Our dealers keep asking for a stand-on scrubber-dryer that drives itself. They sell to factories, stations and malls, where night staff are hard to find. It should wash and dry the floor alone, charge itself, and let a 100 kg person step on and drive it when needed. We want 3,500 m² an hour, never faster than 2 m/s, and 5 hours on a charge. It carries 150 litres of clean water and takes up 190 litres of dirty. Floors have loose scraps up to bottle-cap size, and nobody sweeps first. A cleaner must be able to change the brushes and empty the litter without tools.

It has to pass 1.25 m doors, fit a lift 1.8 m deep, stay under 1.6 m high, and turn round in a 2.5 m aisle without shunting. Some sites have 11 degree ramps. Dealers' tail lifts take 500 kg, so that's the limit with the battery in and the tanks empty. It must stop by itself for people ahead and give way if it touches something; we'll have it assessed to IEC 63327. It must also use the dock we already sell: two contacts, each 62 x 22 mm, lying flat one above the other at 1,059 and 1,109 mm above the floor, on an arm that reaches 200 mm out from the dock's front.

We'd build about 300 a year. It's a professional machine in the upper price range: cost matters, but a breakdown at night costs the dealer more. We're a small cleaning-machine builder that cuts and welds its own metalwork. There's no money for big tools that only pay off over thousands of parts, and assembly is a few people by hand, so don't count on parts fitting to a tenth.

---

**What the brief adds up to**

The ready machine may weigh 500 kg; I aim for 450. The worst load is a careless refill with the dirty tank still full: 450 + 150 + 190 + 100 = 890 kg.

At 600 mm wide and the full 2 m/s, a machine covers 4,320 m²/h, so 81% of its time must be useful. I take 810 mm and 1.8 m/s: 0.81 x 1.8 x 3,600 = 5,250 m²/h, and 67% is enough.

Batteries decide the mass. 36 V and 200 Ah is 7.2 kWh. In lead-acid, at about 35 Wh/kg, that is over 200 kg and breaks the limit. A lithium iron phosphate pack is 70 kg.

**One wheel that drives and steers**

A rear axle with a differential pushes an undriven front wheel, which stops steering well before 90°. Held to 60°, this wheelbase of 970 mm needs an aisle of about 2.7 m. Two separately driven rear wheels turn tightly and grip better, but need two motors and brakes, and a front castor that kicks the nose sideways when it reverses direction at the dock.

I choose one driven front wheel that steers ±93°. At 90° the machine turns about the middle of its rear axle. The bumper sweeps 1.32 m and the squeegee 0.60 m on the other side, so it needs 1.92 m. The price is grip on ramps.

On 11° at 890 kg the wheel needs 890 x 9.81 x sin 11° x 0.127 m = 212 N·m before rolling resistance. The hub motor gives 95 N·m rated and 240 peak, so such a climb must be short, and the 28 N·m left aren't shown to cover rolling and starting off; the rear motors named below must share it.

For steering on the spot I take 4 kN on the tyre, friction 0.8 and a mean arm of 25 mm: 80 N·m. A 200 W servo with a 50:1 reducer and an 18:72 gear pair gives 108 N·m. The fork hangs on a four-point slewing ring. Its crown clears the tyre by only 3.7 mm, so the motor's leads come down the ring's hollow centre and cross the tyre in a duct cut in the gear above.

**A plate frame between the tanks**

Two 9.5 mm steel side frames stand 450 mm apart over their outer faces. The battery stands between them, ahead of the rear axle. Laser-cut and welded plate needs jigs but no dies at 300 a year.

If the rear wheels carried all 890 kg, each would take 4.37 kN. At the frame's face, 157 mm inboard of the wheel's middle, the 44.45 x 4.76 mm axle tube sees 685 N·m, or 128 MPa. A 3.5 mm vent on its underside, which is in tension, would raise that locally about threefold, past yield, so the vent sits at mid-height, where bending is nil. The 25 mm stub axle sees 131 MPa at its shoulder. Both are S355, but knocks, the shoulder's notch and fatigue at the welds are still to be worked out.

**Rollers, because of the scraps**

Disc brushes push scraps outward. Two 150 mm rollers whose undersides run toward each other throw them over the rear one into a 4.5 litre drawer.

Each roller has a 750 W, 2,000 rpm motor on top of the deck and a toothed belt, 18 to 60 teeth: 600 rpm and about 11 N·m. The belt pulls 11 / 0.0478 = 230 N. Tension of 130 N a span leaves 15 N on the slack side, and sliding the motor sets it. At the 22 N·m peak that side would go loose, so the brush driver starts the motors on a ramp and caps each roller's torque at 11 N·m.

To change a roller, the cleaner pulls a ball-lock pin, swings the side door out, removes a star knob and turns the idler plate 11° off two shoulder screws. The roller comes out sideways. The drawer leaves through the open left door after one more knob. The deck's sheet and plate are stainless, since they are always wet.

The deck hangs on parallel links, so both rollers stay level. It drops 88 mm to the floor and 15 mm more for bristle bend and wear, using 70 of the actuator's 100 mm. Raised is the hardest position: the rod moves 0.415 mm per mm of lift, so a deck of about 65 kg with 5 kg of litter needs 687 / 0.415 = 1.66 kN from a 2.5 kN actuator. Its self-locking screw holds the deck without current.

**Drying in turns**

The curved squeegee is about 1 m wide, about 100 mm more than the rollers on each side. It trails from a vertical pin, swings ±10° and rolls ±3°. Two small wheels set how far the blades bend. The beam sits in slots open to the rear, so it pulls out if it snags. Side blades float 15 mm, and their tails turn inward to lead water into the squeegee's path.

**Tanks that must not bulge or collapse**

One shell with a flexible divider would save room, but metal scraps and a membrane don't mix. I use separate tanks: two clean-water wings beside the frame and a recovery tank above it. All are rotomoulded HDPE; at this size and volume, injection tools are out of reach.

A full wing has 0.87 m of water below its vent: 8.5 kPa on a 6 mm wall. Once the vent's float shuts, water can stand up to the filler neck: 0.99 m, 9.7 kPa. Two moulded cones reach across from the inner wall and fuse with the flank to hold it. At 8.5 kPa I estimate 6 mm of bulge at first and 12 mm after a shift; a brimful wing is to be measured.

The recovery tank sees suction up to 12 kPa, where a relief valve opens. That puts nearly 1 kN on the lid over its 340 x 240 mm mouth. The tank gets an 8 mm wall, five welded ribs of 12.7 mm plate and a floor bolted to two cross bars. Whether these hold 12 kPa with warm water and years of creep must be calculated and tested.

Mouldings scatter, so tanks bolt through 17 mm holes under large washers, which allows ±4 mm. Shim packs under the console set the lid's hinge. Screws go into closed spin-welded bosses, so that their threads don't pass a wet wall. The exceptions are the two M5 screws of the recovery tank's basket, which have sealing washers.

**Seeing people, and touching them gently**

A 3D lidar sits on top, ahead of the rider. A safety scanner hangs under the nose and widens its field with speed, to 0.9 m at 1.8 m/s. Screwed straight to the front plate it would hang over 240 mm up and look over a lying person, so a welded post brings its foot down to 154 mm, 4 mm above the bumper's rail. The bumper gives way 20 mm against two springs, and inductive switches trip at 8 mm. Scanner and bumper stop forward travel only, so the machine can still back away. In manual mode the scanner only warns.

The rider has a steer-by-wire wheel, a pedal and a safety mat. The throttle counts only after he stands there with the pedal up and leaves neutral.

**Wiring, assembly and service**

Drivers, computer, sensors and actuators are bought. Our own 24 V board drives the lifts, pump, valve and lamps. Cables run along the frame, with loops at the fork and both lifts.

The frame comes first, then the steering unit, rear wheels, deck, squeegee and bumper, in units built on the bench. Wings, recovery tank, console, mast and nose follow. The apron comes off alone to reach the traction and brush drivers and the pump. Behind the knee panel are most of the other electronics and the battery, which comes out to the rear over the platform once the mat and the pedal are off.

**Check against the brief**

- Size: met, 1,630 x 1,100 x 1,440 mm; the knob on the hand wheel reaches about 1,480 mm at the top of its turn.
- Mass: met as drawn, 450 kg; to be weighed again with the battery that five hours take and with rear drive units like the front one, which add about 2 x (24 - 10.5) = 27 kg over the plain wheels.
- Speed limit: met, 1.8 m/s. Area: to be tested; 3,500 m²/h needs 67% useful time at 1.8 m/s. Even without a pause it takes 1.2 m/s, from which the machine stops in 0.4 m at 1.8 m/s²; if the soft edge named below can't give way that far, the area is missed.
- Five hours: missed at full power. It allows a mean of 40 A, while the main motors can draw 4,500 / 36 = 125 A, and the two for vacuum alone 1,500 / 36 = 42 A. These must be throttled, and the battery and its bay, which is full, sized to the mean then measured, within what the rear motors leave of the 500 kg.
- Water: I estimate 155 litres clean and 206 dirty; to be confirmed by filling. At the pump's full 5 l/min, 150 litres last 30 minutes; over five hours they allow 0.5 l/min, so whether someone can refill and drain it in between must be asked of the buyer.
- Aisle: met, 1.92 m.
- Ramps: missed. I estimate that 11° needs a grip of 0.59 with empty tanks, 0.80 with clean water and 1.25 with a rider too, who stands 166 mm behind the rear axle and takes load off the front wheel. Until the rear wheels have braked hub motors too, at a cost in money and in the 50 kg left, such ramps must be barred, for parking too, since the only brake is on the front wheel. The rear motors' mounts, drivers and fuses are still to be worked out. Shared by all three wheels in step with their loads, 11° takes a grip of tan 11° = 0.19, but in equal parts up to 1.25 / 3 = 0.42 at the front; to be tested on a wet ramp. The floor scanner takes such a ramp for an obstacle: with the front wheel at its foot, it meets the slope as little as 154 / tan 11° - 315 = 477 mm ahead of the bumper, within the 0.9 m field, so in automatic mode the software slows the machine there until the field ends short of the slope.
- Rider: provided for; platform and controls to be tested.
- Scraps: pick-up to be tested. Brushes and litter without tools: met.
- Dock: met. The contacts sit at the given heights, 159 mm behind the bumper's front, within the arm's 200 mm. Cleaning, drying and docking unattended: to be tested.
- People and IEC 63327: missed as drawn, and to be tested. Stopping from 1.8 m/s in 0.9 m takes 1.8 m/s² before any reaction time, through one braked wheel on a floor that may be wet, so the field must grow to the stopping distance measured there, reaction included. The scanner looks out 154 to 190 mm up, enough for a lying person's trunk, but of the safety devices only the bumper finds a foot or an arm on the floor. After its switches trip it has 12 mm left, which at 1.8 m/s² stops the machine from √(2 x 1.8 x 0.012) = 0.21 m/s at most, and it doesn't give way sideways, as a turn on the spot needs. It must get a soft sensing edge at front and sides, and the speed must fit that edge's travel. No safety sensor looks rearward, and the squeegee's rollers stand 95 mm outside the bumper on each side; scanners at both rear corners must guard tail and rollers. Their place is still to be worked out: the lifted and tilted squeegee leaves about 60 mm under the wings, and the rear tyres stand in their view. The model below still lacks these scanners, the soft edge, the measured field, the rear motors and the larger battery with its bay, and each of them holds up its release.
- Tooling: no injection tools of our own, but eight rotomoulds. Their price and the machine's: not costed.

Other weak spots: the squeegee's ±10° is short for tight turns, because the rear tyres are in the way; the software stops the water ahead of such turns, but in manual mode the rider must do it at the screen, or people slip; before release the control board must shut the valve there too, by the hand wheel's angle, and the rider must dry the metre or so wetted just before in a second pass. The lid opens only 54°; if a cleaner can't rinse the tank through that, its hinge must move. The deck actuator's driver chip overheats if held at full current, so the software cuts it 8 s after the start, 2 s more than the stroke takes, backed by a thermal cut-out on the board. One motor lead passes close to the guard disc's edge without a grommet, for which fork and gear leave no room; the lead needs a braided aramid sleeve there, which the model leaves out and without which it could chafe and short.

design.py (build123d, millimetres) builds the pieces and their assembly, and ends with product, the parts list, where each made piece names the folder of its shop programs. Its other words: bodies: what moves as one, the first standing still; joins: how the copies of a body hold; joints: a tree, each at 0 in the pose drawn; stops: copies that meet at the end of a range; loops: pins that close a linkage; couples: gears, screws, belts and cables; rolls: how it runs on the floor; springs: their two ends; cables: drawn only; order: each copy with the way it comes from, and how far; show: about six seconds of the product at work; along: threaded on before the wire is fixed; carries: the load of its use; yearly: how many are made in a year; spec: the ratings, loads, sizes and flows of such a product; drives: what moves each axis; tools: tool points with their payload. Part 1 of 6:

FILE: design.py
"""Stand-on autonomous scrubber-dryer with a roller deck. The nose looks toward -y; +x is the machine's left; y = 0 is the lidar's axis."""

import contextlib
import functools
import math
from collections import defaultdict

from build123d import *


X, Y, Z = Vector(1, 0, 0), Vector(0, 1, 0), Vector(0, 0, 1)
sides = (1, -1)  # left, right

# ---------------------------------------------------------------- stock
heavy, plate, light, stout, sheet, thin = 9.53, 6.35, 4.76, 3.42, 3.04, 1.9
tube_wall = 3
edge_break, screw_hole_most = 0.25, 12  # what a hand meets and the tumbler can't take has its cut edges brushed off, but for the screw holes
clear = {3: 3.4, 4: 4.5, 5: 5.5, 6: 6.6, 8: 9, 10: 11}
insert_d, insert_long = {6: 16, 8: 22}, {6: 20, 8: 24}
weld_flange_d = {6: 22, 8: 28}  # a boss is spun down into a countersink, and welds on the cone under its head
play, shim_pack = 4, 4  # what bolt holes and shim packs take up each way of a moulding's scatter
pilot_d = 2.3
peg_d, peg_hole, peg_long, spring_d, spring_wire = 10, 8.1, 10, 14, 1.8

# ---------------------------------------------------------------- skin
height = 1440
recovery_wall, tank_wall, cover_wall, edge_r = 8, 6, 5, 4
melt_r = 2.4  # the melt fills the inside corners of a moulding
flank_foot, flank_head, flank_crown = (444, 200), (342, 1160), 5600
hull_levels = [  # z, front y, corner x, corner radius, cheek (x, y), ridge (x, y), ridge radius, bevel angle
    (195, -276, 292, 70, (365, -197), (437, -118), 45, 15),
    (675, -256, 262, 70, (334, -175), (406, -95), 45, 15),
    (726, -232, 258, 65, (323, -146), (388, -60), 30, 24),
    (1160, -86, 82, 35, (172, 225), (324, 348), 30, 26),
    (1350, -57, 50, 25, (70, 230), (250, 420), 30, 26)]
slot_x, slot_front = 225, -205  # the frame stands in a slot between the tanks
apron_z, waist_z, arch_z, seam = 305, 500, 378, 2
tongue_x, tongue_z = 156, 521
groove_path, groove_half, groove_depth, groove_r = [(180, 261), (500, 789, 240), (1300, 757)], 50, 17, 12
rear_y, rear_d, rear_w, rear_x = 975, 305, 100, 332
arch_r, arch_flare = 176, (202, 9)
tank_back, tank_face = 642, -141
apron_side = [(-300, apron_z), (162, apron_z, 12), (250, arch_z), (321.5, waist_z - seam, 6)]
# The dark body is three mouldings that meet in the bottom of the groove
wing_side = [(253, arch_z, 9), (637, arch_z, 25), (741, 250, 15), (rear_y, 250), (rear_y, 203), (1241, 203, 10), (1156, 1020, 18), (822, 1162, 70), (tank_back + seam, 1168, 8),
             (tank_back + seam, 830, 300), (626 + seam, waist_z - seam, 107), (326, waist_z - seam, 6)]
tank_front = [(tank_face, waist_z, 4), (tank_face, 620, 90), (-164, 748, 50), (-21, 1203, 4)]
lid_seat_z, lid_gap, lid_top = 1141, 3, 1186
tank_side = [*tank_front, (196, 1203, 5), (212, lid_seat_z, 38), (598, lid_seat_z, 14), (606, 1168, 6), (tank_back, 1168, 6), (tank_back, 830, 300), (626, waist_z, 105)]
nose_back = [(tank_face, waist_z), (tank_face, 615, 90), (-166, 748, 52), (-23, 1203, 100), (-13, 1300, 24)]
cap_top = 1344
cap_side = [(-100, 1302), (-11, 1302, 26), (-21, 1205, 4), (198, 1205), (112, cap_top, 45), (-100, cap_top)]
lid_side = [(203, lid_top, 4), (214.5, lid_seat_z + lid_gap, 35), (595.5, lid_seat_z + lid_gap, 12), (603, 1172), (648, 1172, 16), (648, 1226, 20), (584, 1226, 12), (558, lid_top)]
lug_x, lid_hinge, lid_swing, lid_edge_r = (112, 174), (628, 1204), 54, 7
hinge_flag, flag_thick = 24, 2
mouth_y, mouth_size = 410, (340, 240, 45)
seal_size, seal_squeeze, seal_room = (12, 17), 4.5, 14  # the seal stands in a well of the lid
rib_thick, flank_rib_x, back_rib_at, front_rib_at = 12.7, 175, (64, 454), (120, 285)
flank_rib_line = [(0.3, 530, 0), (16.8, 623, 20), (16.8, 658, 20), (0.3, 742, 0), (0, 876, 0), (11.5, 915, 20), (11.5, 950, 20), (0, 1002, 0)]  # how far groove and badge stand in, z and radius
cheek_scoop = dict(top_front=(141, -4, 1099), top_rear=(181, 158, 1150), foot_rear=(326, -54, 800), foot_front=(282, -126, 786), top_floor=(170, 92, 1094), foot_floor=(286, -36, 829))
badge_line, badge_half, badge_depth = ((90, 620), (432, 992)), (54, 28), 11
label_half, label_margin, label_depth = 23, 66, 0.5
grip_at, grip_turn, grip_length = (272, 266), 46, 132

# ---------------------------------------------------------------- what sits in the nose
nose_screws = [(194, 831), (55, 1174)]  # the screws' pockets are windows, and the screws bear on the back wall
nose_side_screw, pocket_size, side_pocket = (349, 582), (21, 34), (16, 32)
dock_y, dock_z, dock_size, block_size = -140, 1084, (138, 124, 14, 3), (110, 86, 9)
pad_size, pad_pitch, block_screw_x = (62, 22), 50, 41
eye_y, eye_z, eye_boss, eye_plate, eye_screw_x = -256.5, 700, (98, 80, 8, 18), (76, 54, 2), 31
port_outline, port_depth, port_z, port_size = [(53, -36, 16), (41, 38, 16)], 9, 1229, (62, 44)
hatch_outline, hatch_z, hatch_thick = [(139, -79, 22), (82, 79, 14)], 935, 19
lamp_outline = [(133, 600, 5), (168, 564, 6), (333, 564, 17.5), (333, 600, 17.5)]
recess_top, recess_foot, recess_floor = (85, 644), (121, 536), (78, -232, 600)
camera_flange, camera_body, camera_screws = (146, 38, 2), (96, 26, 22), (-63, -53, 53, 63)
lidar_d, lidar_z, lidar_screw_r = 100, 1334, 22
cap_screw, cap_pocket_x = (20, 1233), 78

# ---------------------------------------------------------------- what sits on the wings and the console
pod_at, pod_along, pod_looks, pod_face = (394, 919, 1020), (0.11, 0.76, -0.63), (0.6, -0.56, -0.57), (186, 68)
pod_heels = (348, 880, 1129), (360, 1040, 1025)
pod_screws, tunnel_at, tunnel_d = ((900, 1093), (985, 1028)), (912, 1030), 22
rear_lamp_box = ((398, 1146, 203), 51)  # inner front lower corner, height
handle_x, handle_y, handle_pitch = 305, 1015, 150
wing_bolts = [(420, 440), (900, 345), (700, 1050), (878, 1075)]
apron_bolts = [(s * x, y) for s in sides for x, y in ((258, -80), (265, 78))]  # from below
outlet_at, float_at, breather_at, fitting_d = (800, 318), (760, 365), (955, 1074), 22
filler_at, balance_at, balance_d = (770, 1058), (700, 350), 32  # the filler's hose enters the right tank, and a balance hose joins the two
wing_drain = Vector(290, 1165, 203)
kiss_at, kiss_d = [(875, 500), (875, 670)], (110, 60)  # at the mouth and at the tip
kiss_r, kiss_thick, kiss_root = 6, 10, 2.4  # the tip's edge, the two fused walls, and the blend inside the tank
foot_at = (-276, -173)
console_z, console_x, console_half = 1108, 180, slot_x - 3
console_side = [(610, 1172, 6), (652, 1172), (652, console_z, 6), (932, console_z, 6), (930, 1148, 12), (775, 1203, 20), (685, 1281, 12), (610, 1281, 10)]
column_y, column_length, wheel_r = 720, 101, 156
column_screw_r, screen_size, stop_x, switch_v = 38, (190, 116), 140, -46
neck_at, neck_tilt = (203, 690, 1189), 45
vacuum_x, vacuum_z, vacuum_screw_r, inlet_z, suction_d = 118, 1000, 82, 1075, 44
tank_bolts, basket_screws, tank_float, drain_at = (150, 892), (30, 1025), (0, 852), (186, 470)
floor_bolt_x, relief_z, relief_d, drain_spigot = 110, 945, 32, 32


# ---------------------------------------------------------------- frame
frame_x, bed_z = slot_x - heavy, apron_z - heavy  # inner face of a side frame, underside of the front plate
bar, cross_bar_y = 38.1, (-163, 230, 600)
tank_bar_y, vent_d = (45, cross_bar_y[1]), 3.5
bearer_y, bearer_top, bearer_half = 789, 250, 400
bay_front, bay_back, bay_top = 645, 932, console_z - shim_pack - stout
floor_front, floor_back, floor_z, shelf_z, shelf_front = 712, 1320, 275, 812, 690
tie_bar, tie_z, panel_screw_x, panel_foot_y = 25.4, (830, 1087), 120, 950
vent_z, vent_hood, plug_window, plug_flap_thick = (400, 960), (244, 166, 22), (206, 114, 10, (-47, 729)), 3
side_frame = [(-185, apron_z), (200, apron_z, 20), (280, arch_z, 20), (640, arch_z, 20), (735, 235, 20), (890, 235, 20), (935, 112, 20), (1015, 112, 20), (1060, 225, 30), (floor_back, 240, 10),
              (floor_back, 300, 15), (1000, 330, 60), (bay_back, 430, 60), (bay_back, bay_top), (bay_front, bay_top), (bay_front, waist_z, 6), (-185, waist_z, 6)]
frame_windows = [(130, 120, 25, (-10, 402)), (190, 290, 40, (789, 620))]
front_plate = [(65, -250, 10), (65, -190, 6), (235, -190, 10), (235, -120, 6), (300, -75, 10), (300, 40, 6), (395, 60, 10), (395, 155, 10), (slot_x, 190)]
leg_x, leg_y, leg_foot, leg_knee, leg_head = (241, 290), (-61, 30), 95, 232, (195, 250)
axle_d, axle_half, hub_bearing_x = 44.45, 322, (336, 385)
cover_d, cover_x, cover_screw_r, stripe, stripe_lean = 245, 434, 98, (178, 7), 35
hose_at, hose_d, drain_d = (-189, 850), 44, 38

# ---------------------------------------------------------------- steering and drive
steer_y, steer_range, drive_d, drive_w = 5, 93, 254, 100
module, gear_teeth, pinion_teeth, gear_w, backlash = 2.5, 72, 18, 12.7, 0.15
pinion_y, servo_shaft_d, servo_screw_r = steer_y + module * (gear_teeth + pinion_teeth) / 2, 14, 26
key_size, pinion_key_size, key_w, keyway_rise = (5, 14), (5, 22), 5.02, 2.3  # DIN 6885 A
guard_r, guard_gap, pinion_turn, key_hole_angle = 144, 3, 80, 88
grease_slot, grease_z, grease_angle = (30, 8), 283, 135
ring_d, ring_screw_r = (60, 112, 160), (43, 69)
ring_pilots, pilot_high, pilot_play, ring_turn = (66, 120), 3, 0.2, 30  # the ring is centred in the gear and in the front plate
fork_x, fork_top, fork_foot, fork_half, fork_lip = 99, 264, 92, (77, 64), 28
fork_screws, motor_screws = ([(s * u, t * v) for s in sides for t in sides] for u, v in ((66, 30), (50, 22)))
scanner_y, scanner_z, scanner_screws, scanner_plug = -200, 206, [(s * 52, t * 18) for s in sides for t in sides], (80, -170)  # it looks out just above the bumper's rail

# ---------------------------------------------------------------- bumper
bumper_path, band_z, band_r = [(432, 105), (432, -105), (310, -287)], (78, 120), 53
brush_foot, brush_thick, skirt_screw_z, rail_d, rail_wall = 32, 5, 110, 25.4, 2
brush_back, brush_channel, brush_slot, spare_slot = 2.5, (81, 96), 20, 55
ear_x, ear_y, ear_top, ear_bolts, leg_bolts = 417, (-67, 105), 187, [(-22, 165), (45, 165)], [(-38, 150), (7, 150)]
bumper_travel, ear_play, roller_slot, bump_switch_at, bump_post_at, bump_post_d = 20, 1.25, 16.4, (-59, 150), (383, -42), 12.7  # the bumper gives way on four rollers

# ---------------------------------------------------------------- scrub deck, raised
deck_lift, deck_y, roller_y, roller_d, roller_half = 88, 435, (345, 525), 150, 405
roller_z = deck_lift + roller_d / 2
brush_reserve = 15  # the deck goes so much lower, for the bend and the wear of the bristles
hood_y, hood_top, hood_x, hood_hem = (262, 762), 244, 408, 150
hood_step = ((450, hood_top), (490, 258))  # the litter flies over the rear roller into the hopper
hood_tail = ((660, hood_step[1][1]), (hood_y[1], 200))
end_plate, motor_z, motor_lobe, motor_screw_r = (430, 110, 260), 300, 58, 42  # length, foot, top
belt_pitch, pulley_teeth, pitch_line, tooth_gap = 5, (18, 60), 0.57, (3.3, 2.2)  # ISO 13050 H5M; the width and depth of a groove
motor_pulley_d, pulley_d = (round(teeth * belt_pitch / math.pi - 2 * pitch_line, 2) for teeth in pulley_teeth)
belt_x, belt_w, belt_thick, take_up = 416, 15, 1.7, 3  # the motor slides so far each way, to tension the belt
belt_guard_x, belt_guard_thick, belt_guard_r, belt_guard_from, belt_guard_posts = 433.5, 1.52, (22.5, 53), 11, (70, 98)
cap_d, cap_h, cap_wall, cap_ear, cap_screw_r, cap_well = 56, 24, 3, 13, 38, 4
housing_screws, idler_r, idler_screw_r, idler_screw_angles = 33, 96, 86, (10, 128, 200)
bayonet_turn, shoulder_d, shoulder_head = 11, 8, (13, 5.5)
spindle_d, spindle_af, spindle_x, spindle_stud, housing_flange = 17, 19.05, (320, 365), 16, (76.2, 8)
core_half, roller_spring = 358, (16, 1.6, 18)  # diameter, wire and fitted length: the roller has 4 of end float each way
link_foot, link_head, link_rise, link_half, link_gap, yoke_d, yoke_at = (-21, 111), (238, 141), 80, 15, 0.8, 31.75, 208
deck_link, shim, thrust_play = 15.88, 2, 0.15
lug_reach, eye_w, deck_eye_y, actuator_short = 28, 31.75, 330, 315
flap_z, flap_thick, flap_screw_z, flap_screw_x = (92, 225), 4, 212, (-340, -160, 0, 160, 340)
hopper_front, hopper_foot, hopper_lip, hopper_top, hopper_knob = 657, 113, 172, 190, (370, 160)
sill, rail_w = [(598, 199), (652, hopper_lip + 2), (652, hopper_foot)], 20
spray_y, spray_d, spray_wall, spray_half, spray_feed_x, spray_holes = 292, 12.7, 1.5, 390, 300, (2, 7)

# ---------------------------------------------------------------- side skirts
door_x, door_top, door_arm, door_slant = 449, 290, (206, 224), (252, 301)
barrel_d, barrel_h, barrels, hinge_lug_z, door_swing = 25.4, 33, ((179, 201), (640, 254)), (116, 151), 90
tail_angle, tail_long, tail_root, tail_high = 42, 68, 48, 24  # the tail leads the water in, to where the squeegee runs in a tight turn
skirt_pivots, skirt_link, skirt_float, spring_arm = ((419, 268), (322, 270)), (190, -58), 4.5, (-7, -50)
blade_y, blade_top, blade_thick, strap_y, strap_z = (131, 648), 186, 5, (151, 650), (143, 190)
strap_screws, strap_pins, spacer_size = [(y, 155) for y in (215, 351, 486, 622)], [(168, 159), (168, 174)], (12.7, 38.1)

# ---------------------------------------------------------------- squeegee
swing_range, squeegee_rise, swing_z = 10, 9, (78, 203)  # the rear tyres leave the beam no more swing
king_pin_d, king_pin_hole, king_blend, swing_tube_d = 28.5, 25.4, 1.2, 41.275
king_flange, king_end_play = 2, 0.8  # the sawn tube, its bushes' flanges and the pin scatter by 0.5 each way
beam_top, beam_foot, squeegee_blade, arm_size = 63, 28, 4, 28.575
front_arc, rear_arc = ((486, 1130), 1250), ((492, 1146), 1308)  # end, crown
arm_hinge = (835, beam_top + plate + arm_size / 2)
arm_bush_long, arm_bush_grip = 12, 0.04
roll_range, roll_y, roll_pin_d, roll_collar, roll_spigot = 3, (1150, 1204), 19, 50, 22.3  # the beam tilts to the floor about the arm
depth_wheel_at, depth_wheel_d, blade_set = (200, 1175), 40, 5.5  # the blades fold over until these wheels meet the floor
centring_notch = [(16, 123), (54, 97)]
squeegee_eyes, swing_spring, spring_lug_x = ((845, 215), (1180, 185)), (852, 184), 130
knob_at, elbow_y, elbow_turn, guide_at, guide_d, guide_z = (130, 1270), 1279, 222, (500, 1120), 100, (70, 100)

# ---------------------------------------------------------------- mast and electrics
mast_x, mast_foot_x, hatch_gap, hatch_play, magnet_size, magnet_hole = 27, 47, 4, 1.2, (12, 8), 12.1
battery_size, battery_y, battery_screws = (330, 186, 520), 815, [(s * 145, v) for s in sides for v in (15, 75)]
driver_size, driver_screws = (100, 150, 48), [(s * 40, t * 67) for s in sides for t in sides]
traction_at, brush_driver_at, pump_at, valve_at = (-145, -70), (145, -70), (140, 115), (360, 120)
vacuum_driver_at, computer_at, converter_at, contactor_at, fuse_at, small_fuse_at, board_at = (-95, 748), (108, 752), (10, 868), (-105, 829), (-95, 907), (-43, 845), (128, 868)
cable_bush_d, clamp_screw_x, clamp_thick, clip_at, clip_screw_x, clip_lane_x = 16, 66, 13, (-65, 178), 26, 10
nose_lane_y = cross_bar_y[0] - bar / 2 - clamp_thick / 2
nose_lanes = {"plus": (-19, 10), "minus": (-7, 10), "lidar": (4, 6), "dock": (12, 4), "eye": (21, 4), "depth": (38, 4), "left": (50, 3), "right": (-50, 3), "link": (-38, 3)}  # x and diameter of the cables that climb into the nose
board_size, board_screws = (130, 90), [(s * 60, t * 40) for s in sides for t in sides]
box_size, box_wall, box_boss, box_screws = (160, 104, 38), 3, 6, [(s * 72, t * 44) for s in sides for t in sides]
junction_at, hub_at, sounder_at, bumper_plug = (-140, 110), (0, -100), (150, -168), (201, -165)
pedal_at, pedal_d, mat_thick, platform_thick, platform_plug = (-130, 1004), 70, 5, 4, (100, 1030)  # the pedal lies under the right toe
wall_unit_at, wall_unit_screws = (775, 925), [(s * 56, 0) for s in sides]  # on the side frames: the safety relay on the left, the branch fuses on the right
battery_step, battery_socket, socket_z, charge_socket_x, plug_size = (48, 130), (70, 28, 20), (425, 485), -100, (90, 46, 40)
board_plugs = {"front": (-36, -35), "squeegee": (-6, -35), "pedal": (11, -35), "lamps": (25, -35), "floats": (40, -35),
               "supply": (-42, 35), "stop": (-25, 35), "coil": (-9, 35), "column": (4, 35), "can": (18, 35), "level": (31, 35), "panel": (45, 35)}
board_leads = {"front": 11, "squeegee": 6, "pedal": 4, "lamps": 3, "floats": 4, "supply": 7, "stop": 7, "coil": 4, "column": 5, "can": 4, "level": 4, "panel": 4}
float_leads_apart = 6

# ---------------------------------------------------------------- the list of pieces
pieces, shapes = {}, {}
steel, axle_steel, stainless, aluminium = "mild steel S235", "structural steel S355", "stainless steel 304", "aluminium 6061-T6"
dark, pale, black, bright, plated = "#3e4042 plastic", "#b4b8c0 plastic", "#1c1c1e paint", "stainless steel", "zinc steel"
red, cyan, resin = "#d9535a rubber", "#5fd8f5 plastic", "#1c1c1e plastic"
thread_pitch = {3: 0.5, 4: 0.7, 5: 0.8, 6: 1, 8: 1.25, 10: 1.5, 12: 1, 16: 2, 22: 1.5}


def listed(name, **words):
    def note(make):
        pieces[name], shapes[name] = words, functools.cache(make)
        return shapes[name]
    return note


def made(name, material, finish, **words):
    return listed(name, folder=name.lower().replace(" ", "_"), material=material, finish=finish, **words)


def bought(name, sold_as, material, finish, grams, taps=(), stud=None):
    """taps: point, outward, size, depth. stud: size, from z, to z."""
    threads = [{"male": False, "d": d, "pitch": thread_pitch[d], "from": list(Vector(at)), "to": list(Vector(at) - out * depth)} for at, out, d, depth in taps]
    threads += [{"male": True, "d": stud[0], "pitch": thread_pitch[stud[0]], "from": [0, 0, stud[1]], "to": [0, 0, stud[2]]}] if stud else []
    return listed(name, bought=sold_as, material=material, finish=finish, grams=grams, **({"threads": threads} if threads else {}))

# ---------------------------------------------------------------- drawing aids


def rounded(corners, inset=0, least=0):
    """A face through corners (u, v) or (u, v, radius), set in all round by inset."""
    spots = [Vector(c[0], c[1]) for c in corners]
    if sum(a.cross(b).Z for a, b in zip(spots, spots[1:] + spots[:1])) < 0:
        return rounded(corners[::-1], inset, least)
    runs = []
    for k, corner in enumerate(corners):
        come, go = (spots[k] - spots[k - 1]).normalized(), (spots[(k + 1) % len(spots)] - spots[k]).normalized()
        turn = math.atan2(come.cross(go).Z, come.dot(go))
        inward = Vector(-come.Y - go.Y, come.X + go.X).normalized()
        tip = spots[k] + inward * (inset / math.cos(turn / 2))
        radius = max((corner[2] if len(corner) > 2 else 0) - inset * math.copysign(1, turn), least)
        lead = radius * math.tan(abs(turn) / 2)
        crown = tip + inward * math.copysign(radius * (1 / math.cos(turn / 2) - 1), turn)
        runs.append((tip - come * lead, crown, tip + go * lead))
    edges = []
    for before, (a, b, c) in zip(runs[-1:] + runs, runs):
        edges += [Edge.make_line(before[2], a)] if (a - before[2]).length > 1e-6 else []
        edges += [Edge.make_three_point_arc(a, b, c)] if (c - a).length > 1e-6 else []
    return Face(Wire(edges))


def both_sides(half):
    """Corners of one half, and their mirror images across u = 0."""
    return [*half, *((-c[0], *c[1:]) for c in half[::-1] if c[0])]


def facing(origin, normal, across=None):
    """A plane at origin that looks along normal."""
    return Plane(origin, x_dir=across or (Y if abs(normal.X) > 0.9 else X), z_dir=normal)


def flank_x(z):
    """Half the body's width at height z."""
    (x0, z0), (x1, z1) = flank_foot, flank_head
    return x0 + (x1 - x0) * (z - z0) / (z1 - z0) + (z - z0) * (z1 - z) / (2 * flank_crown)


def nose_y(z):
    """The front face at height z."""
    low, high = next((a, b) for a, b in zip(hull_levels, hull_levels[1:]) if z <= b[0])
    return low[1] + (high[1] - low[1]) * (z - low[0]) / (high[0] - low[0])


@functools.cache
def flanks(inset=0):
    """All that lies between the two crowned flanks."""
    with BuildPart() as part:
        with BuildSketch(Plane.XZ):
            with BuildLine():
                arc = ThreePointArc([(flank_x(z) - inset / math.cos(math.atan((flank_x(z - 1) - flank_x(z + 1)) / 2)), z) for z in (150, 750, 1400)])
                other = mirror(arc, about=Plane.YZ)
                Line(arc @ 0, (-(arc @ 0).X, 150))
                Line(arc @ 1, (-(arc @ 1).X, 1400))
            make_face()
        extrude(amount=1500, both=True)
    return part.part


def hull_corners(k):
    z, front, corner, _, hollow, ridge, _, bevel = hull_levels[k]
    return [Vector(0, front), Vector(corner, front), Vector(*hollow), Vector(*ridge), Vector(*ridge) + Vector(0, 160).rotate(Axis.Z, -bevel)]


def hull_level(k, inset, drop=0):
    """The plan of the front at one level: face, round corner, hollow cheek, round ridge and bevel."""
    z, spots = hull_levels[k][0], hull_corners(k)
    ways = [(b - a).normalized() for a, b in zip(spots, spots[1:])]
    inward = [Vector(-w.Y, w.X) for w in ways]

    def depth(i, leg):  # a leaning wall is wider, measured level
        leans = [(hull_corners(j)[i] - spots[i]).dot(inward[leg]) / (hull_levels[j][0] - z) for j in (k - 1, k + 1) if 0 <= j < len(hull_levels)]
        return sum(inset * math.hypot(1, lean) - drop * lean for lean in leans) / len(leans)

    def mitre(i):
        a, b = depth(i, i - 1), depth(i, i)
        return spots[i] + (ways[i - 1] * -b + ways[i] * a) / ways[i - 1].cross(ways[i]).Z

    mean = (inward[1] + inward[2]).normalized()
    face, corner, ridge, end = spots[0] + inward[0] * depth(0, 0), mitre(1), mitre(3), spots[4] + inward[3] * depth(4, 3)
    hollow = spots[2] + mean * ((depth(2, 1) + depth(2, 2)) / 2 / mean.dot(inward[1]))

    def round_off(before, tip, after, radius):
        come, go = (tip - before).normalized(), (after - tip).normalized()
        lead = radius * math.tan(math.radians(come.get_angle(go)) / 2)
        return Edge.make_tangent_arc(tip - come * lead, come, tip + go * lead)

    first = round_off(face, corner, hollow, hull_levels[k][3] - depth(1, 1))
    second = round_off(hollow, ridge, end, hull_levels[k][6] - depth(3, 3))
    tail = Vector(end.X, 1400)
    half = [first, Edge.make_bezier(first @ 1, hollow, second @ 0), second, Edge.make_line(second @ 1, end), Edge.make_line(end, tail)]
    across = [Edge.make_line((-p.X, p.Y), p) for p in (first @ 0, tail)]
    return Pos(0, 0, z - drop) * Face(Wire([across[0], *half, across[1], *(e.mirror(Plane.YZ) for e in half[::-1])]))


@functools.cache
def hull(inset=0, foot=0, drop=0):
    """The skin that apron, recovery tank, lid, nose and tower cap share. The lowest level is set in less by foot; inside a thick wall the shoulder lies lower by drop."""
    with BuildPart() as part:
        loft([hull_level(k, inset - foot * (k == 0), drop * (k == 1)) for k in range(len(hull_levels))], ruled=True)
        add(flanks(inset), mode=Mode.INTERSECT)
    return part.part


def grown(solid, by, radius=0):
    """A convex cutter, with edges of that radius, as the inside of the wall meets it."""
    core = offset(solid, -radius, kind=Kind.INTERSECTION, mode=Mode.PRIVATE) if radius else solid
    return offset(core, by + radius, kind=Kind.ARC, mode=Mode.PRIVATE) if by + radius else solid


@functools.cache
def room(body, wall, radius):
    """The inside of a moulding, with its corners rounded."""
    return offset(body(wall + radius), radius, kind=Kind.ARC, mode=Mode.PRIVATE)


def scoop(walls, inside, size):
    """A convex cutter round the point inside; each wall is given by three points."""
    with BuildPart() as part:
        with Locations(inside):
            Box(*size)
        for a, b, c in ([Vector(p) for p in wall] for wall in walls):
            normal = (b - a).cross(c - a)
            split(bisect_by=Plane(a, z_dir=normal * normal.dot(Vector(inside) - a)), keep=Keep.TOP)
    return part.part


def furrow(path, half, floor_half, depth, inset, stations, radius=0):
    """A groove with slanted walls that follows the left flank along a path in (y, z)."""
    sections = []
    for k in range(stations):
        spot, way = path @ (k / (stations - 1)), path % (k / (stations - 1))
        lip = floor_half + (half - floor_half) * (depth + 10) / depth
        steps = [(-lip, 10), *((s, -depth) for s in sorted({-floor_half, floor_half})), (lip, 10)]
        corners = [(s, flank_x(spot.Y + s * way.X) + rise) for s, rise in steps] + [(lip, 480), (-lip, 480)]
        sections.append(Plane((0, spot.X, spot.Y), x_dir=(0, -way.Y, way.X), z_dir=(0, -way.X, -way.Y)).location * rounded([(s, -x, radius * (abs(s) < half)) for s, x in corners], -inset))
    return Solid.make_loft([s.outer_wire() for s in sections])


@functools.cache
def groove(inset=0, radius=0):
    """The V groove that climbs from the deck arch and runs back along the left flank."""
    whole = rounded([*groove_path, (1300, groove_path[0][1])]).outer_wire()
    return furrow(Wire([e for e in whole.edges() if 295 < e.center().Y and e.center().X < 1299]), groove_half, 0, groove_depth, inset, 25, radius)


def pair(left):
    return [left, left.mirror(Plane.YZ)]


def side_view(corners, inset=0, half=500, least=0):
    """A side outline, drawn right across the machine."""
    with BuildPart() as part:
        with BuildSketch(Plane.YZ):
            add(rounded(corners, inset, least))
        extrude(amount=half, both=True)
    return part.part


def prism(plane, face, depth, above=60):
    """A cutter of one outline, from above the plane to depth under it."""
    return Solid.extrude(plane.offset(above).location * face, plane.z_dir * -(above + depth))


def oblong(width, high, radius=None, at=(0, 0)):
    radius = min(width, high) / 2 if radius is None else radius
    return rounded([(at[0] + u * width / 2, at[1] + v * high / 2, radius) for u, v in ((-1, -1), (1, -1), (1, 1), (-1, 1))])


def disc(d, at=(0, 0)):
    return Face(Wire.make_circle(d / 2, Plane((*at, 0))))


def drilled(holes):
    """Cutters for holes (point, outward, diameter, depth)."""
    return [prism(Plane(at, z_dir=out), disc(d), depth, 4) for at, out, d, depth in holes]


def boss_holes(bosses, depth):
    """The holes of spin-weld bosses (point, outward, thread)."""
    return [(at, out, insert_d[d], depth) for at, out, d in bosses]


def weld_seats(bosses):
    return [(at, out, weld_flange_d[d]) for at, out, d in bosses]


def countersunk_to(seats):
    """Cutters for countersinks of 90 degrees (point, outward, diameter)."""
    return [Solid.make_cone(d / 2 - 4, d / 2 + 1, 5, Plane(at, z_dir=out).offset(-4)) for at, out, d in seats]


def ring(count, radius, start=0):
    return [(radius * math.cos(a), radius * math.sin(a)) for a in (math.radians(start + 360 * k / count) for k in range(count))]


def on(plane, u, v, w=0):
    return plane.from_local_coords((u, v, w))


def rims(solid, chosen=lambda p: True, least=35):
    """The sharp edges of a solid that chosen picks by their middle."""
    normals = defaultdict(list)
    for face in solid.faces():
        for edge in face.edges():
            if chosen(edge @ 0.5):
                normals[edge].append(face.normal_at(edge @ 0.5))
    return [edge for edge, n in normals.items() if len(n) == 2 and n[0].get_angle(n[1]) > least]


def brushed(blank, thick):
    """A sheet blank with the edges of its outline and windows broken on both faces."""
    with BuildPart() as part:
        add(blank)
        round_holes = [wire for face in part.faces() for wire in face.inner_wires() if not wire.edges().filter_by(GeomType.LINE)]
        screw_holes = [edge for wire in round_holes if wire.length < math.pi * screw_hole_most for edge in wire.edges()]
        chamfer([edge for edge in rims(part.part) if edge not in screw_holes and abs(edge.length - thick) > 0.001], edge_break)
    return part.part


def melt(solid, chosen, fill):
    """What the melt leaves along one run of inside corners, fill(point) deep, as a cutter for the room."""
    edges = rims(solid, chosen, 45)
    tips = [e @ t for e in edges for t in (0, 1)]
    here, stations = next(p for p in tips if sum((p - q).length < 0.01 for q in tips) == 1), []
    while edges:
        edge = min(edges, key=lambda e: min((e @ t - here).length for t in (0, 1)))
        edges, faces = [e for e in edges if e is not edge], [f for f in solid.faces() if edge in f.edges()]
        count = math.ceil(max(edge.length / 45, (edge % 0).get_angle(edge % 1) / (10 if edge.length > 10 else 200)))
        spots = [edge @ (k / count) for k in range(count + 1)][::1 if (edge @ 0 - here).length < (edge @ 1 - here).length else -1]
        here = spots[-1]
        for at in spots:
            out = sum((f.normal_at(at) for f in faces), Vector())
            stations = [*stations[:-1], (stations[-1][0], stations[-1][1] + out)] if stations and (stations[-1][0] - at).length < 2.2 else [*stations, (at, out)]
    for end, next_to in ((0, 1), (-1, -2)):
        stations[end] = (stations[end][0] + (stations[end][0] - stations[next_to][0]).normalized() * 3, stations[end][1])
    sections = []
    for k, (at, out) in enumerate(stations):
        way = sum(((b[0] - a[0]).normalized() for a, b in zip(stations[max(k - 1, 0):k + 1], stations[max(k, 1):k + 2])), Vector())
        across, out = way.cross(out).normalized() * 3.5, out.normalized()
        sections.append(Wire.make_polygon([at - out * fill(at) + across, at - out * fill(at) - across, at + out * 2.5]))
    return Solid.make_loft(sections, ruled=True)


# ---------------------------------------------------------------- planes of the skin
front = lambda y: Plane((0, y, 0), x_dir=X, z_dir=-Y)  # u = x, v = z
nose_slope = (Vector(0, nose_y(1100), 1100) - Vector(0, nose_y(800), 800)).normalized()
hatch_plane = facing((0, nose_y(hatch_z), hatch_z), X.cross(nose_slope))
recess_way = Vector(0, recess_floor[1] - nose_y(recess_top[1]), recess_floor[2] - recess_top[1])
recess_plane = facing(Vector(0, nose_y(recess_top[1]), recess_top[1]) + recess_way / 2, recess_way.cross(X).normalized())
pod_normal = Vector(pod_looks).normalized()
pod_plane = Plane(pod_at, x_dir=Vector(pod_along) - pod_normal * pod_normal.dot(Vector(pod_along)), z_dir=pod_normal)
neck_plane = facing(neck_at, Z.rotate(Axis.Y, neck_tilt), Y)


def slope_plane(a, b, y, x=0):
    """The plane through two corners of a side outline, at y; it looks up or forward."""
    way = Vector(0, b[0] - a[0], b[1] - a[1]).normalized()
    return facing((x, y, a[1] + (y - a[0]) * way.Z / way.Y), X.cross(way))


column_plane = slope_plane(console_side[6], console_side[5], column_y)
column_way = column_plane.z_dir
screen_plane = slope_plane(console_side[5], console_side[4], 853)
handle_plane = slope_plane(wing_side[7], wing_side[6], handle_y, handle_x)
tank_slope = slope_plane(tank_front[2], tank_front[3], -62)
tie_planes = [facing((0, tank_face, 570), -Y), tank_slope]
nose_gap = seam * -tank_slope.z_dir.Y
nose_spots = [tank_slope.to_local_coords(Vector(s * x, nose_y(z), z)) for x, z in nose_screws for s in sides]
nose_seats = [on(tank_slope, p.X, p.Y) for p in nose_spots]
port_plane = facing((0, nose_y(port_z), port_z), X.cross(Vector(0, nose_y(1300) - nose_y(1200), 100)).normalized())


def flank_plane(y, z):
    return facing((flank_x(z), y, z), Vector(2, 0, flank_x(z - 1) - flank_x(z + 1)).normalized(), Y)


# ---------------------------------------------------------------- rotomoulded bodies: each is its outside, less the same set in by the wall
@functools.cache
def apron_body(inset=0):
    with BuildPart() as part:
        foot, knee = (Vector(c[:2]) for c in apron_side[1:3])
        add(side_view([*apron_side[:2], tuple(foot + (knee - foot) * 4)[:2], (-300, (foot + (knee - foot) * 4).Y)], inset))
        add(hull(inset), mode=Mode.INTERSECT)
        if not inset:
            fillet(rims(part.part, lambda p: abs(p.Z - apron_z) < 0.1 and p.Y < 150), tank_wall + 1)
        add(side_view([(-300, groove_path[0][1] - 99), (groove_path[0][0] - 62, groove_path[0][1] - 99), apron_side[3], (slot_front + 40, waist_z - seam), (slot_front + 27, tongue_z - seam), (-300, tongue_z - seam)], inset), mode=Mode.INTERSECT)
        for shoulder in pair(prism(front(0), rounded([(tongue_x + 12, waist_z - seam, 6), (500, waist_z - seam), (500, 560), (tongue_x - 24, 560)], -inset), 0, 320)):
            add(shoulder, mode=Mode.SUBTRACT)
        add(prism(Plane.XY.offset(600), oblong(2 * (slot_x + play + inset), 2 * (400 + inset), 20 + inset, (0, slot_front + 400)), 400), mode=Mode.SUBTRACT)
        add(pair(groove(inset)), mode=Mode.SUBTRACT)
    return part.part


apron_inserts = [(Vector(*at, apron_z), -Z, 8) for at in apron_bolts]
apron_holes = boss_holes(apron_inserts, 12) + [(Vector(*foot_at, apron_z), -Z, fitting_d, 12)]


@made("Apron", "HDPE", dark)
def make_apron():
    with BuildPart() as part:
        add(apron_body())
        add(room(apron_body, tank_wall, 1.8), mode=Mode.SUBTRACT)
        add(drilled(apron_holes) + countersunk_to(weld_seats(apron_inserts)), mode=Mode.SUBTRACT)
    return part.part


@functools.cache
def wing_body(inset=0):
    """The left half of the clean-water tank."""
    (lamp_x, lamp_y, lamp_z), lamp_high = rear_lamp_box
    flare_r, flare_depth = arch_flare
    with BuildPart() as part:
        add(side_view(wing_side, inset))
        add(flanks(inset), mode=Mode.INTERSECT)
        split(bisect_by=Plane.YZ.offset(slot_x + inset))
        axle = Plane((flank_x(290), rear_y, rear_d / 2), x_dir=Y, z_dir=X)
        with BuildSketch(Plane(axle.origin, x_dir=Y, z_dir=-Z)):  # wheel arch with its flared rim
            add(rounded([(-40, -300), (arch_r, -300), (arch_r, -flare_depth), (2 * flare_r - arch_r, flare_depth), (2 * flare_r - arch_r, 40), (-40, 40)], -inset))
            split(bisect_by=Plane.YZ)
        revolve(axis=Axis(axle.origin, X), mode=Mode.SUBTRACT)
        if not inset:
            fillet(rims(part.part, lambda p: p.Y > tank_back + 12 and p.Z > 215 and (p.Z > 1000 or p.Y > 1170) and (p.X > flank_x(p.Z) - 1 or p.X < slot_x + 1)), tank_wall + 1)
        add(groove(inset), mode=Mode.SUBTRACT)
        add(grown(Solid.make_box(100, 160, 100, Plane((lamp_x, lamp_y - 20, lamp_z + lamp_high - 100))), inset, edge_r), mode=Mode.SUBTRACT)  # seat of the rear lamp
        add(prism(Plane((0, *tunnel_at), x_dir=Y, z_dir=X), disc(tunnel_d + 2 * inset), 0, 500), mode=Mode.SUBTRACT)  # the pod's cable runs through the tank
    return part.part


def kiss_offs(inset=0):
    """Two cones reach across a wing from its inner wall and fuse with the flank, which they hold against the water."""
    cones = [Solid.make_cone(kiss_d[0] / 2, kiss_d[1] / 2, flank_x(z) - slot_x + 20, Plane((slot_x - 20, y, z), z_dir=X)) for y, z in kiss_at]
    return [grown(cone.split(flank_plane(*at).offset(-kiss_thick), Keep.BOTTOM), inset, kiss_r) for cone, at in zip(cones, kiss_at)]


def with_kiss_offs(body, inset=0, blend=tank_wall + 1):
    with BuildPart() as part:
        add(body)
        add(kiss_offs(inset), mode=Mode.SUBTRACT)
        fillet(rims(part.part, lambda p: any(math.dist((p.Y, p.Z), at) < kiss_d[0] / 2 + inset for at in kiss_at)), blend)
    return part.part


rear_lamp_screw = Vector(421, 1205, rear_lamp_box[0][2] + rear_lamp_box[1])
wing_inserts = [(Vector(slot_x, y, z), -X, 8) for y, z in wing_bolts] + [(on(handle_plane, 0, s * handle_pitch / 2), handle_plane.z_dir, 8) for s in sides] + \
    [(flank_plane(*at).origin, flank_plane(*at).z_dir, 6) for at in pod_screws] + [(rear_lamp_screw, -Z, 6)]
wing_holes = boss_holes(wing_inserts, 12) + [(Vector(slot_x, *at), -X, fitting_d, 12) for at in (outlet_at, float_at, breather_at)] + \
    [(Vector(slot_x, *balance_at), -X, balance_d, 12), (wing_drain, -Z, fitting_d, 12)]
filler_hole = (Vector(-slot_x, *filler_at), X, suction_d, 12)


@made("Left wing tank", "HDPE", dark)
def make_left_wing_tank():
    with BuildPart() as part:
        add(with_kiss_offs(wing_body()))
        add(with_kiss_offs(room(wing_body, tank_wall, 2.9), tank_wall, kiss_root), mode=Mode.SUBTRACT)
        add(drilled(wing_holes) + countersunk_to(weld_seats(wing_inserts)), mode=Mode.SUBTRACT)
    return part.part


@made("Right wing tank", "HDPE", dark)
def make_right_wing_tank():
    with BuildPart() as part:
        add(mirror(make_left_wing_tank(), about=Plane.YZ, mode=Mode.PRIVATE))
        add(drilled([filler_hole]), mode=Mode.SUBTRACT)
    return part.part


grip_plane = Plane((*grip_at, 0), x_dir=X.rotate(Axis.Z, grip_turn), z_dir=Z)  # v runs into the body


@functools.cache
def tank_body(inset=0):
    """The recovery tank."""
    c = cheek_scoop
    cheek = scoop([(c["top_front"], c["foot_front"], c["top_floor"]), (c["top_rear"], c["foot_rear"], c["top_floor"]), (c["top_front"], c["top_rear"], c["top_floor"]),
                   (c["foot_front"], c["foot_rear"], c["foot_floor"])], (265, -15, 965), (330, 420, 440))
    start, end = (Vector(p) for p in badge_line)
    way = (end - start).normalized()
    badge = furrow(Edge.make_line(start - way * 70, end + way * 70), *badge_half, badge_depth, inset, 5)
    for tip, inward in ((start, way), (end, -way)):  # both ends run out on a slope
        lip, toe = Vector(flank_x(tip.Y), tip.X, tip.Y), Vector(flank_x((tip + inward * 55).Y) - badge_depth, (tip + inward * 55).X, (tip + inward * 55).Y)
        normal = (toe - lip).cross(Vector(0, -way.Y, way.X)).normalized()
        normal *= math.copysign(1, normal.X)
        badge = badge.split(Plane(lip - normal * inset, z_dir=normal), Keep.TOP)
    foot, crest = (-4, lid_seat_z - 22), (18, lid_seat_z)  # room for the fingers under the lid's grip
    fingers = scoop([[on(grip_plane, *p) for p in ((0, *foot), (9, *foot), (0, *crest))],
                     *([on(grip_plane, *p) for p in ((s * (grip_length / 2 - 16), *foot), (s * (grip_length / 2 - 16), *crest), (s * (grip_length / 2 + 12), foot[0], crest[1]))] for s in sides)],
                    on(grip_plane, 0, 0, lid_seat_z), (260, 260, 70))
    with BuildPart() as part:
        add(side_view(tank_side, inset, least=melt_r))
        add(hull(inset, drop=inset / 4), mode=Mode.INTERSECT)
        if not inset:
            fillet(rims(part.part, lambda p: p.Y > 400 and abs(p.X) > 300 and (p.Z < 1135 or p.Y > 620)), edge_r)
        add(pair(groove(inset, groove_r)), mode=Mode.SUBTRACT)
        if inset:
            foot_run = lambda p: p.X > 0 and (p.Z < waist_z + inset + 0.1 or p.Y > 520 or p.Y > 325 and p.Z > 1130)
            head_run = lambda p: p.X > 0 and p.Y < 240 and p.Z > 675
            foot_fill = lambda p: 1.2 if 1130 < p.Z < 1150 else 1.45 if p.Z > 830 else 1.75 if p.Z > waist_z + inset + 8 else 2.8 if 329 < p.Y < 400 else 2.3
            head_fill = lambda p: 1.1 if p.Y < 187 else 2.3 if p.Z > 1165 else 1.8
            for run, fill in ((foot_run, foot_fill), (head_run, head_fill)):
                add(pair(melt(part.part, run, fill)), mode=Mode.SUBTRACT)
        for cutter in (badge, grown(cheek, inset, 10), grown(fingers, inset, 8)):
            add(pair(cutter), mode=Mode.SUBTRACT)
        if not inset:  # the seat of a label
            add(pair(furrow(Edge.make_line(start + way * label_margin, end - way * label_margin), label_half + 1, label_half, badge_depth + label_depth, 0, 5)), mode=Mode.SUBTRACT)
    return part.part


vacuum_screws = [Vector(s * (vacuum_x + u), tank_back, vacuum_z + v) for s in sides for u, v in ring(3, vacuum_screw_r)]
floor_bolts = [(s * floor_bolt_x, y) for y in tank_bar_y for s in sides]  # they hold the tank's floor down against the suction

tank_inserts = [(Vector(s * tank_bolts[0], tank_back, tank_bolts[1]), Y, 8) for s in sides] + [(p.origin, p.z_dir, 8) for p in tie_planes] + \
    [(Vector(s * nose_side_screw[0], tank_face, nose_side_screw[1]), -Y, 6) for s in sides] + [(Vector(*at, waist_z), -Z, 8) for at in floor_bolts]
tank_seats = [(p, Y, 6) for p in vacuum_screws] + [(p, tank_slope.z_dir, 6) for p in nose_seats]
tank_holes = boss_holes(tank_inserts + tank_seats, 12) + [(Vector(s * basket_screws[0], tank_back, basket_screws[1]), Y, clear[5], 12) for s in sides] + \
    [(Vector(tank_float[0], tank_back, tank_float[1]), Y, fitting_d, 12)]
tank_ports = [(Vector(0, tank_back, inlet_z), Y, suction_d, 12), (Vector(*drain_at, waist_z), -Z, drain_spigot, 12), (Vector(0, tank_back, relief_z), Y, relief_d, 12),
              *((Vector(s * vacuum_x, tank_back, vacuum_z), Y, 50, 12) for s in sides)]
tank_windows = [(Plane.XY.offset(lid_seat_z), oblong(*mouth_size, (0, mouth_y)), recovery_wall + 2)]


@made("Recovery tank", "HDPE", pale)
def make_recovery_tank():
    with BuildPart() as part:
        add(tank_body())
        add(tank_body(recovery_wall), mode=Mode.SUBTRACT)
        add([prism(*window) for window in tank_windows] + drilled(tank_holes + tank_ports) + countersunk_to(weld_seats(tank_inserts)), mode=Mode.SUBTRACT)
    return part.part


# Five ribs go in through the mouth, are scribed to the moulding and extrusion-welded; they hold flanks, back and mouth against the suction
tank_floor, tank_roof = waist_z + recovery_wall, lid_seat_z - recovery_wall


@made("Flank rib", "HDPE", pale)
def make_flank_rib():
    edge = [(flank_x(z) - recovery_wall - stands, z, r) for stands, z, r in ((0.3, tank_floor, 12), *flank_rib_line, (0, tank_roof, 12))]
    with BuildPart() as part:
        extrude(rounded([(flank_rib_x, tank_floor, 3), *edge, (flank_rib_x, tank_roof, 3)]), rib_thick, Z)
    return part.part


@made("Back rib", "HDPE", pale)
def make_back_rib():
    """The two also wall the basket off from the intakes."""
    with BuildPart() as part:
        with BuildSketch():
            add(rounded(tank_side, recovery_wall, melt_r) & rounded([(back_rib_at[1], waist_z), (tank_back, waist_z), (tank_back, tank_roof), (back_rib_at[1], tank_roof, 3)]))
            add([oblong(48, 26, 6, (tank_back, p.Z)) for p in vacuum_screws[1:3]], mode=Mode.SUBTRACT)  # two bosses
        extrude(amount=rib_thick)
    return part.part


@made("Front rib", "HDPE", pale)
def make_front_rib():
    """It props the front of the mouth, and damps the slosh."""
    with BuildPart() as part:
        with BuildSketch():
            with Locations((0, (tank_floor + tank_roof) / 2)):
                RectangleRounded(2 * front_rib_at[0], tank_roof - tank_floor, 3)
        extrude(amount=rib_thick)
    return part.part


seal_well_z = lid_seat_z + seal_size[1] - seal_squeeze


def seal_well():
    wide, deep, radius = mouth_size
    out = seal_size[0] + seal_room
    return Solid.extrude_taper(Pos(0, mouth_y, seal_well_z - 30) * oblong(wide + 2 * out + 10, deep + 2 * out + 10, radius + out + 5), Z * 30, 15)


@functools.cache
def lid_body(inset=0):
    ends = [[on(grip_plane, s * u, v, z) for u, v, z in ((grip_length / 2 - 14, -12, 0), (grip_length / 2 - 14, -12, 9), (grip_length / 2, 2, 0))] for s in sides]
    walls = [[on(grip_plane, u, v, z) for u, v, z in wall] for wall in (((0, -12, 0), (9, -12, 0), (0, -12, 9)), ((0, -12, 1164), (9, -12, 1164), (0, 14, lid_top)), ((0, 48, 0), (9, 48, 0), (0, 48, 9)))]
    grip = scoop(ends + walls, on(grip_plane, 0, 10, lid_seat_z + 10), (400, 400, 120))
    with BuildPart() as part:
        add(side_view(lid_side, inset))
        add(hull(inset), mode=Mode.INTERSECT)
        if inset:
            fillet(rims(part.part), 1.8)
        add(pair((offset(grip, -inset, kind=Kind.INTERSECTION, mode=Mode.PRIVATE) if inset else grip) & side_view(lid_side, inset * 1.06)))
        add(grown(seal_well(), inset, 4), mode=Mode.SUBTRACT)
        for x0, x1 in ((-lug_x[0], lug_x[0]), (lug_x[1], 500), (-500, -lug_x[1])):  # two hinge lugs are left standing
            add(grown(Solid.make_box(x1 - x0, 200, 100, Plane((x0, 500, lid_top))), inset), mode=Mode.SUBTRACT)
            add(grown(Solid.make_box(x1 - x0, 100, 200, Plane((x0, 600, 1100))), inset), mode=Mode.SUBTRACT)
        if not inset:
            fillet(rims(part.part, lambda p: abs(p.X) > 290 and (abs(p.Z - lid_top) < 0.1 or p.Y > 598 and p.Z > 1160)), lid_edge_r)
    return part.part


lid_inserts = [(Vector(s * lug_x[1], lid_hinge[0] - hinge_flag, lid_hinge[1]), s * X, 6) for s in sides]
lid_holes = [(Vector(s * lug_x[1], *lid_hinge), s * X, 12.3, lug_x[1] - lug_x[0] + 4) for s in sides] + boss_holes(lid_inserts, 9)


@made("Lid", "HDPE", pale)
def make_lid():
    with BuildPart() as part:
        add(lid_body())
        add(lid_body(cover_wall), mode=Mode.SUBTRACT)
        add(drilled(lid_holes) + countersunk_to(weld_seats(lid_inserts)), mode=Mode.SUBTRACT)
    return part.part


def nose_boss(y, z, wide, high, radius, draft, inset):
    """An upright boss with drafted sides on the slanted nose."""
    def outline(depth):
        grow = depth * math.tan(math.radians(draft)) - inset / math.cos(math.radians(draft))
        return front(y + depth).location * oblong(wide + 2 * grow, high + 2 * grow, radius + grow, (0, z))
    with BuildPart() as part:
        deep = nose_y(z + high / 2 + 10) + 18 - y
        extrude(outline(deep), deep - inset, -Y, taper=draft)
        if inset and draft < 20:
            chamfer(part.faces().sort_by(Axis.Y)[0].edges(), 1.2)
        split(bisect_by=tank_slope.offset(14))
    return part.part


nose_melt = [(506, 1.35), (560, 3.4), (590, 3.1), (690, 2.9), (740, 2.4), (960, 2.9), (1140, 2.55), (1170, 2), (1287, 1.5), (1294, 1.1), (1300, 0.8)]  # up to z, depth


@functools.cache
def nose_body(inset=0):
    (tl, tr), (fl, fr) = ([(s * x, nose_y(z), z) for s in sides] for x, z in (recess_top, recess_foot))
    dl, dr = [(s * recess_floor[0], *recess_floor[1:]) for s in sides]
    recess = scoop([(tl, tr, dl), (fl, fr, dl), (tl, fl, dl), (tr, fr, dr)], (0, -255, 590), (320, 60, 150))
    port = Solid.make_loft([(port_plane.offset(-depth).location * rounded(both_sides(port_outline), depth - inset * 1.55)).outer_wire() for depth in (-4, port_depth + inset)])
    with BuildPart() as part:
        add(side_view([*nose_back, (-320, nose_back[-1][1]), (-320, waist_z)], inset, least=melt_r if inset else 0))
        add(hull(inset, inset / 5) if inset else hull(0), mode=Mode.INTERSECT)
        add(prism(front(0), rounded(both_sides([(tongue_x + 26, waist_z - 21), (tongue_x, tongue_z, 4)]), -inset), 0, 320), mode=Mode.SUBTRACT)
        if inset:
            add(pair(melt(part.part, lambda p: p.X > 34 and (p.X > 200 or p.Z > 600), lambda p: next(deep for z, deep in nose_melt if p.Z < z))), mode=Mode.SUBTRACT)
            add([melt(part.part, lambda p: abs(p.X) < tongue_x + 14 and 508 < p.Z < 530 and abs(p.Y - y) < 9, lambda p: 1) for y in (nose_y(tongue_z), tank_face)], mode=Mode.SUBTRACT)
        else:
            fillet(rims(part.part, lambda p: abs(p.X) > 340 and p.Y > -160 and waist_z < p.Z < 675), edge_r)
        bare, dock = part.part, nose_boss(dock_y, dock_z, *dock_size, inset)
        add(dock)
        fillet(new_edges(bare, dock, combined=part.part), 3 + inset)
        add(nose_boss(eye_y, eye_z - 3, *eye_boss, inset))
        add([grown(recess, inset, 5), port], mode=Mode.SUBTRACT)
    return part.part


nose_inserts = [(Vector(s * block_screw_x, dock_y, dock_z), -Y, 6) for s in sides]
nose_holes = boss_holes(nose_inserts, 9) + [(p + tank_slope.z_dir * nose_gap, -tank_slope.z_dir, clear[6], 8) for p in nose_seats] + \
    [(Vector(s * nose_side_screw[0], tank_face, nose_side_screw[1]), Y, clear[6], 8) for s in sides] + \
    [(on(recess_plane, u, 0), recess_plane.z_dir, pilot_d, 8) for u in camera_screws] + [(Vector(s * eye_screw_x, eye_y, eye_z), -Y, pilot_d, 8) for s in sides]
nose_back_window = rounded(both_sides([(230, 540, 10), (230, 700, 10), (42, 1128, 10), (42, 1262, 10)]))
nose_windows = [(front(dock_y), oblong(58, 74, 6, (0, dock_z)), 7), (front(eye_y), oblong(36, 36, 5, (0, eye_z)), 7), (facing(on(port_plane, 0, 0, 3 - port_depth), tank_slope.z_dir), oblong(*port_size), 13),
                *((front(-260), rounded([(s * x, z, r) for x, z, r in lamp_outline]), 90) for s in sides),
                *((front(-190), oblong(*side_pocket, at=(s * nose_side_screw[0], nose_side_screw[1])), 41) for s in sides),
                *((tank_slope.offset(p.Z), oblong(*pocket_size, at=(p.X, p.Y)), 26) for p in nose_spots),
                (facing(hatch_plane.origin, tank_slope.z_dir), rounded(both_sides(hatch_outline)), 9), (front(recess_plane.origin.Y - 9), oblong(camera_body[0] + 3, camera_body[1] + 2, 5, (0, recess_plane.origin.Z + 1.2)), 25),
                (Plane((0, -10, 0), x_dir=-X, z_dir=Y), oblong(76, 60, 5, (0, 1280)), 40), (Plane((0, tank_face, 0), x_dir=-X, z_dir=Y), oblong(130, 50, 5, (0, tongue_z)), 54)]


@made("Nose", "HDPE", pale)
def make_nose():
    with BuildPart() as part:
        add(nose_body())
        add(nose_body(cover_wall), mode=Mode.SUBTRACT)
        add([prism(*window) for window in nose_windows] + drilled(nose_holes) + countersunk_to(weld_seats(nose_inserts)), mode=Mode.SUBTRACT)
        add(prism(front(-200), nose_back_window, 220) & side_view([*((y - 9, z, *r) for y, z, *r in nose_back[:-1]), (-22, 1300), (30, 1300), (30, waist_z)]), mode=Mode.SUBTRACT)
    return part.part


@functools.cache
def cap_body(inset=0):
    with BuildPart() as part:
        tip, knee = (Vector(c[:2]) for c in cap_side[3:5])
        heel = tip + (tip - knee) * 0.2
        add(side_view([(-100, heel.Y), (heel.X, heel.Y), *cap_side[4:]], inset))
        add(hull(inset), mode=Mode.INTERSECT)
        if not inset:
            fillet(rims(part.part, lambda p: p.Z > cap_top - 1 or p.Y > 60 and p.Z > tip.Y), cover_wall)
        add(side_view([*cap_side[:3], (300, tip.Y), (300, 1400), (-100, 1400)], inset), mode=Mode.INTERSECT)
        if inset:
            fillet(rims(part.part, least=60), 1.6)
        add(pair(grown(prism(Plane((cap_pocket_x, *cap_screw), z_dir=X), disc(20), 0), inset, 5)), mode=Mode.SUBTRACT)
        if inset:
            fillet(rims(part.part, lambda p: math.dist((p.Y, p.Z), cap_screw) < 16), 2)
    return part.part


cap_holes = [(Vector(s * cap_pocket_x, *cap_screw), s * X, clear[6], 9) for s in sides]
cap_windows = [(Plane.XY.offset(cap_top), disc(lidar_d + 3), 48), (front(-25), oblong(106, 110, 6, (0, 1245)), 22),
               (Plane((0, 0, cap_side[2][1]), x_dir=X, z_dir=-Z), oblong(150, 64, 6, (0, -22)), 7)]


@made("Tower cap", "HDPE", pale)
def make_tower_cap():
    with BuildPart() as part:
        add(cap_body())
        add(cap_body(cover_wall), mode=Mode.SUBTRACT)
        add([prism(*window) for window in cap_windows] + drilled(cap_holes), mode=Mode.SUBTRACT)
    return part.part
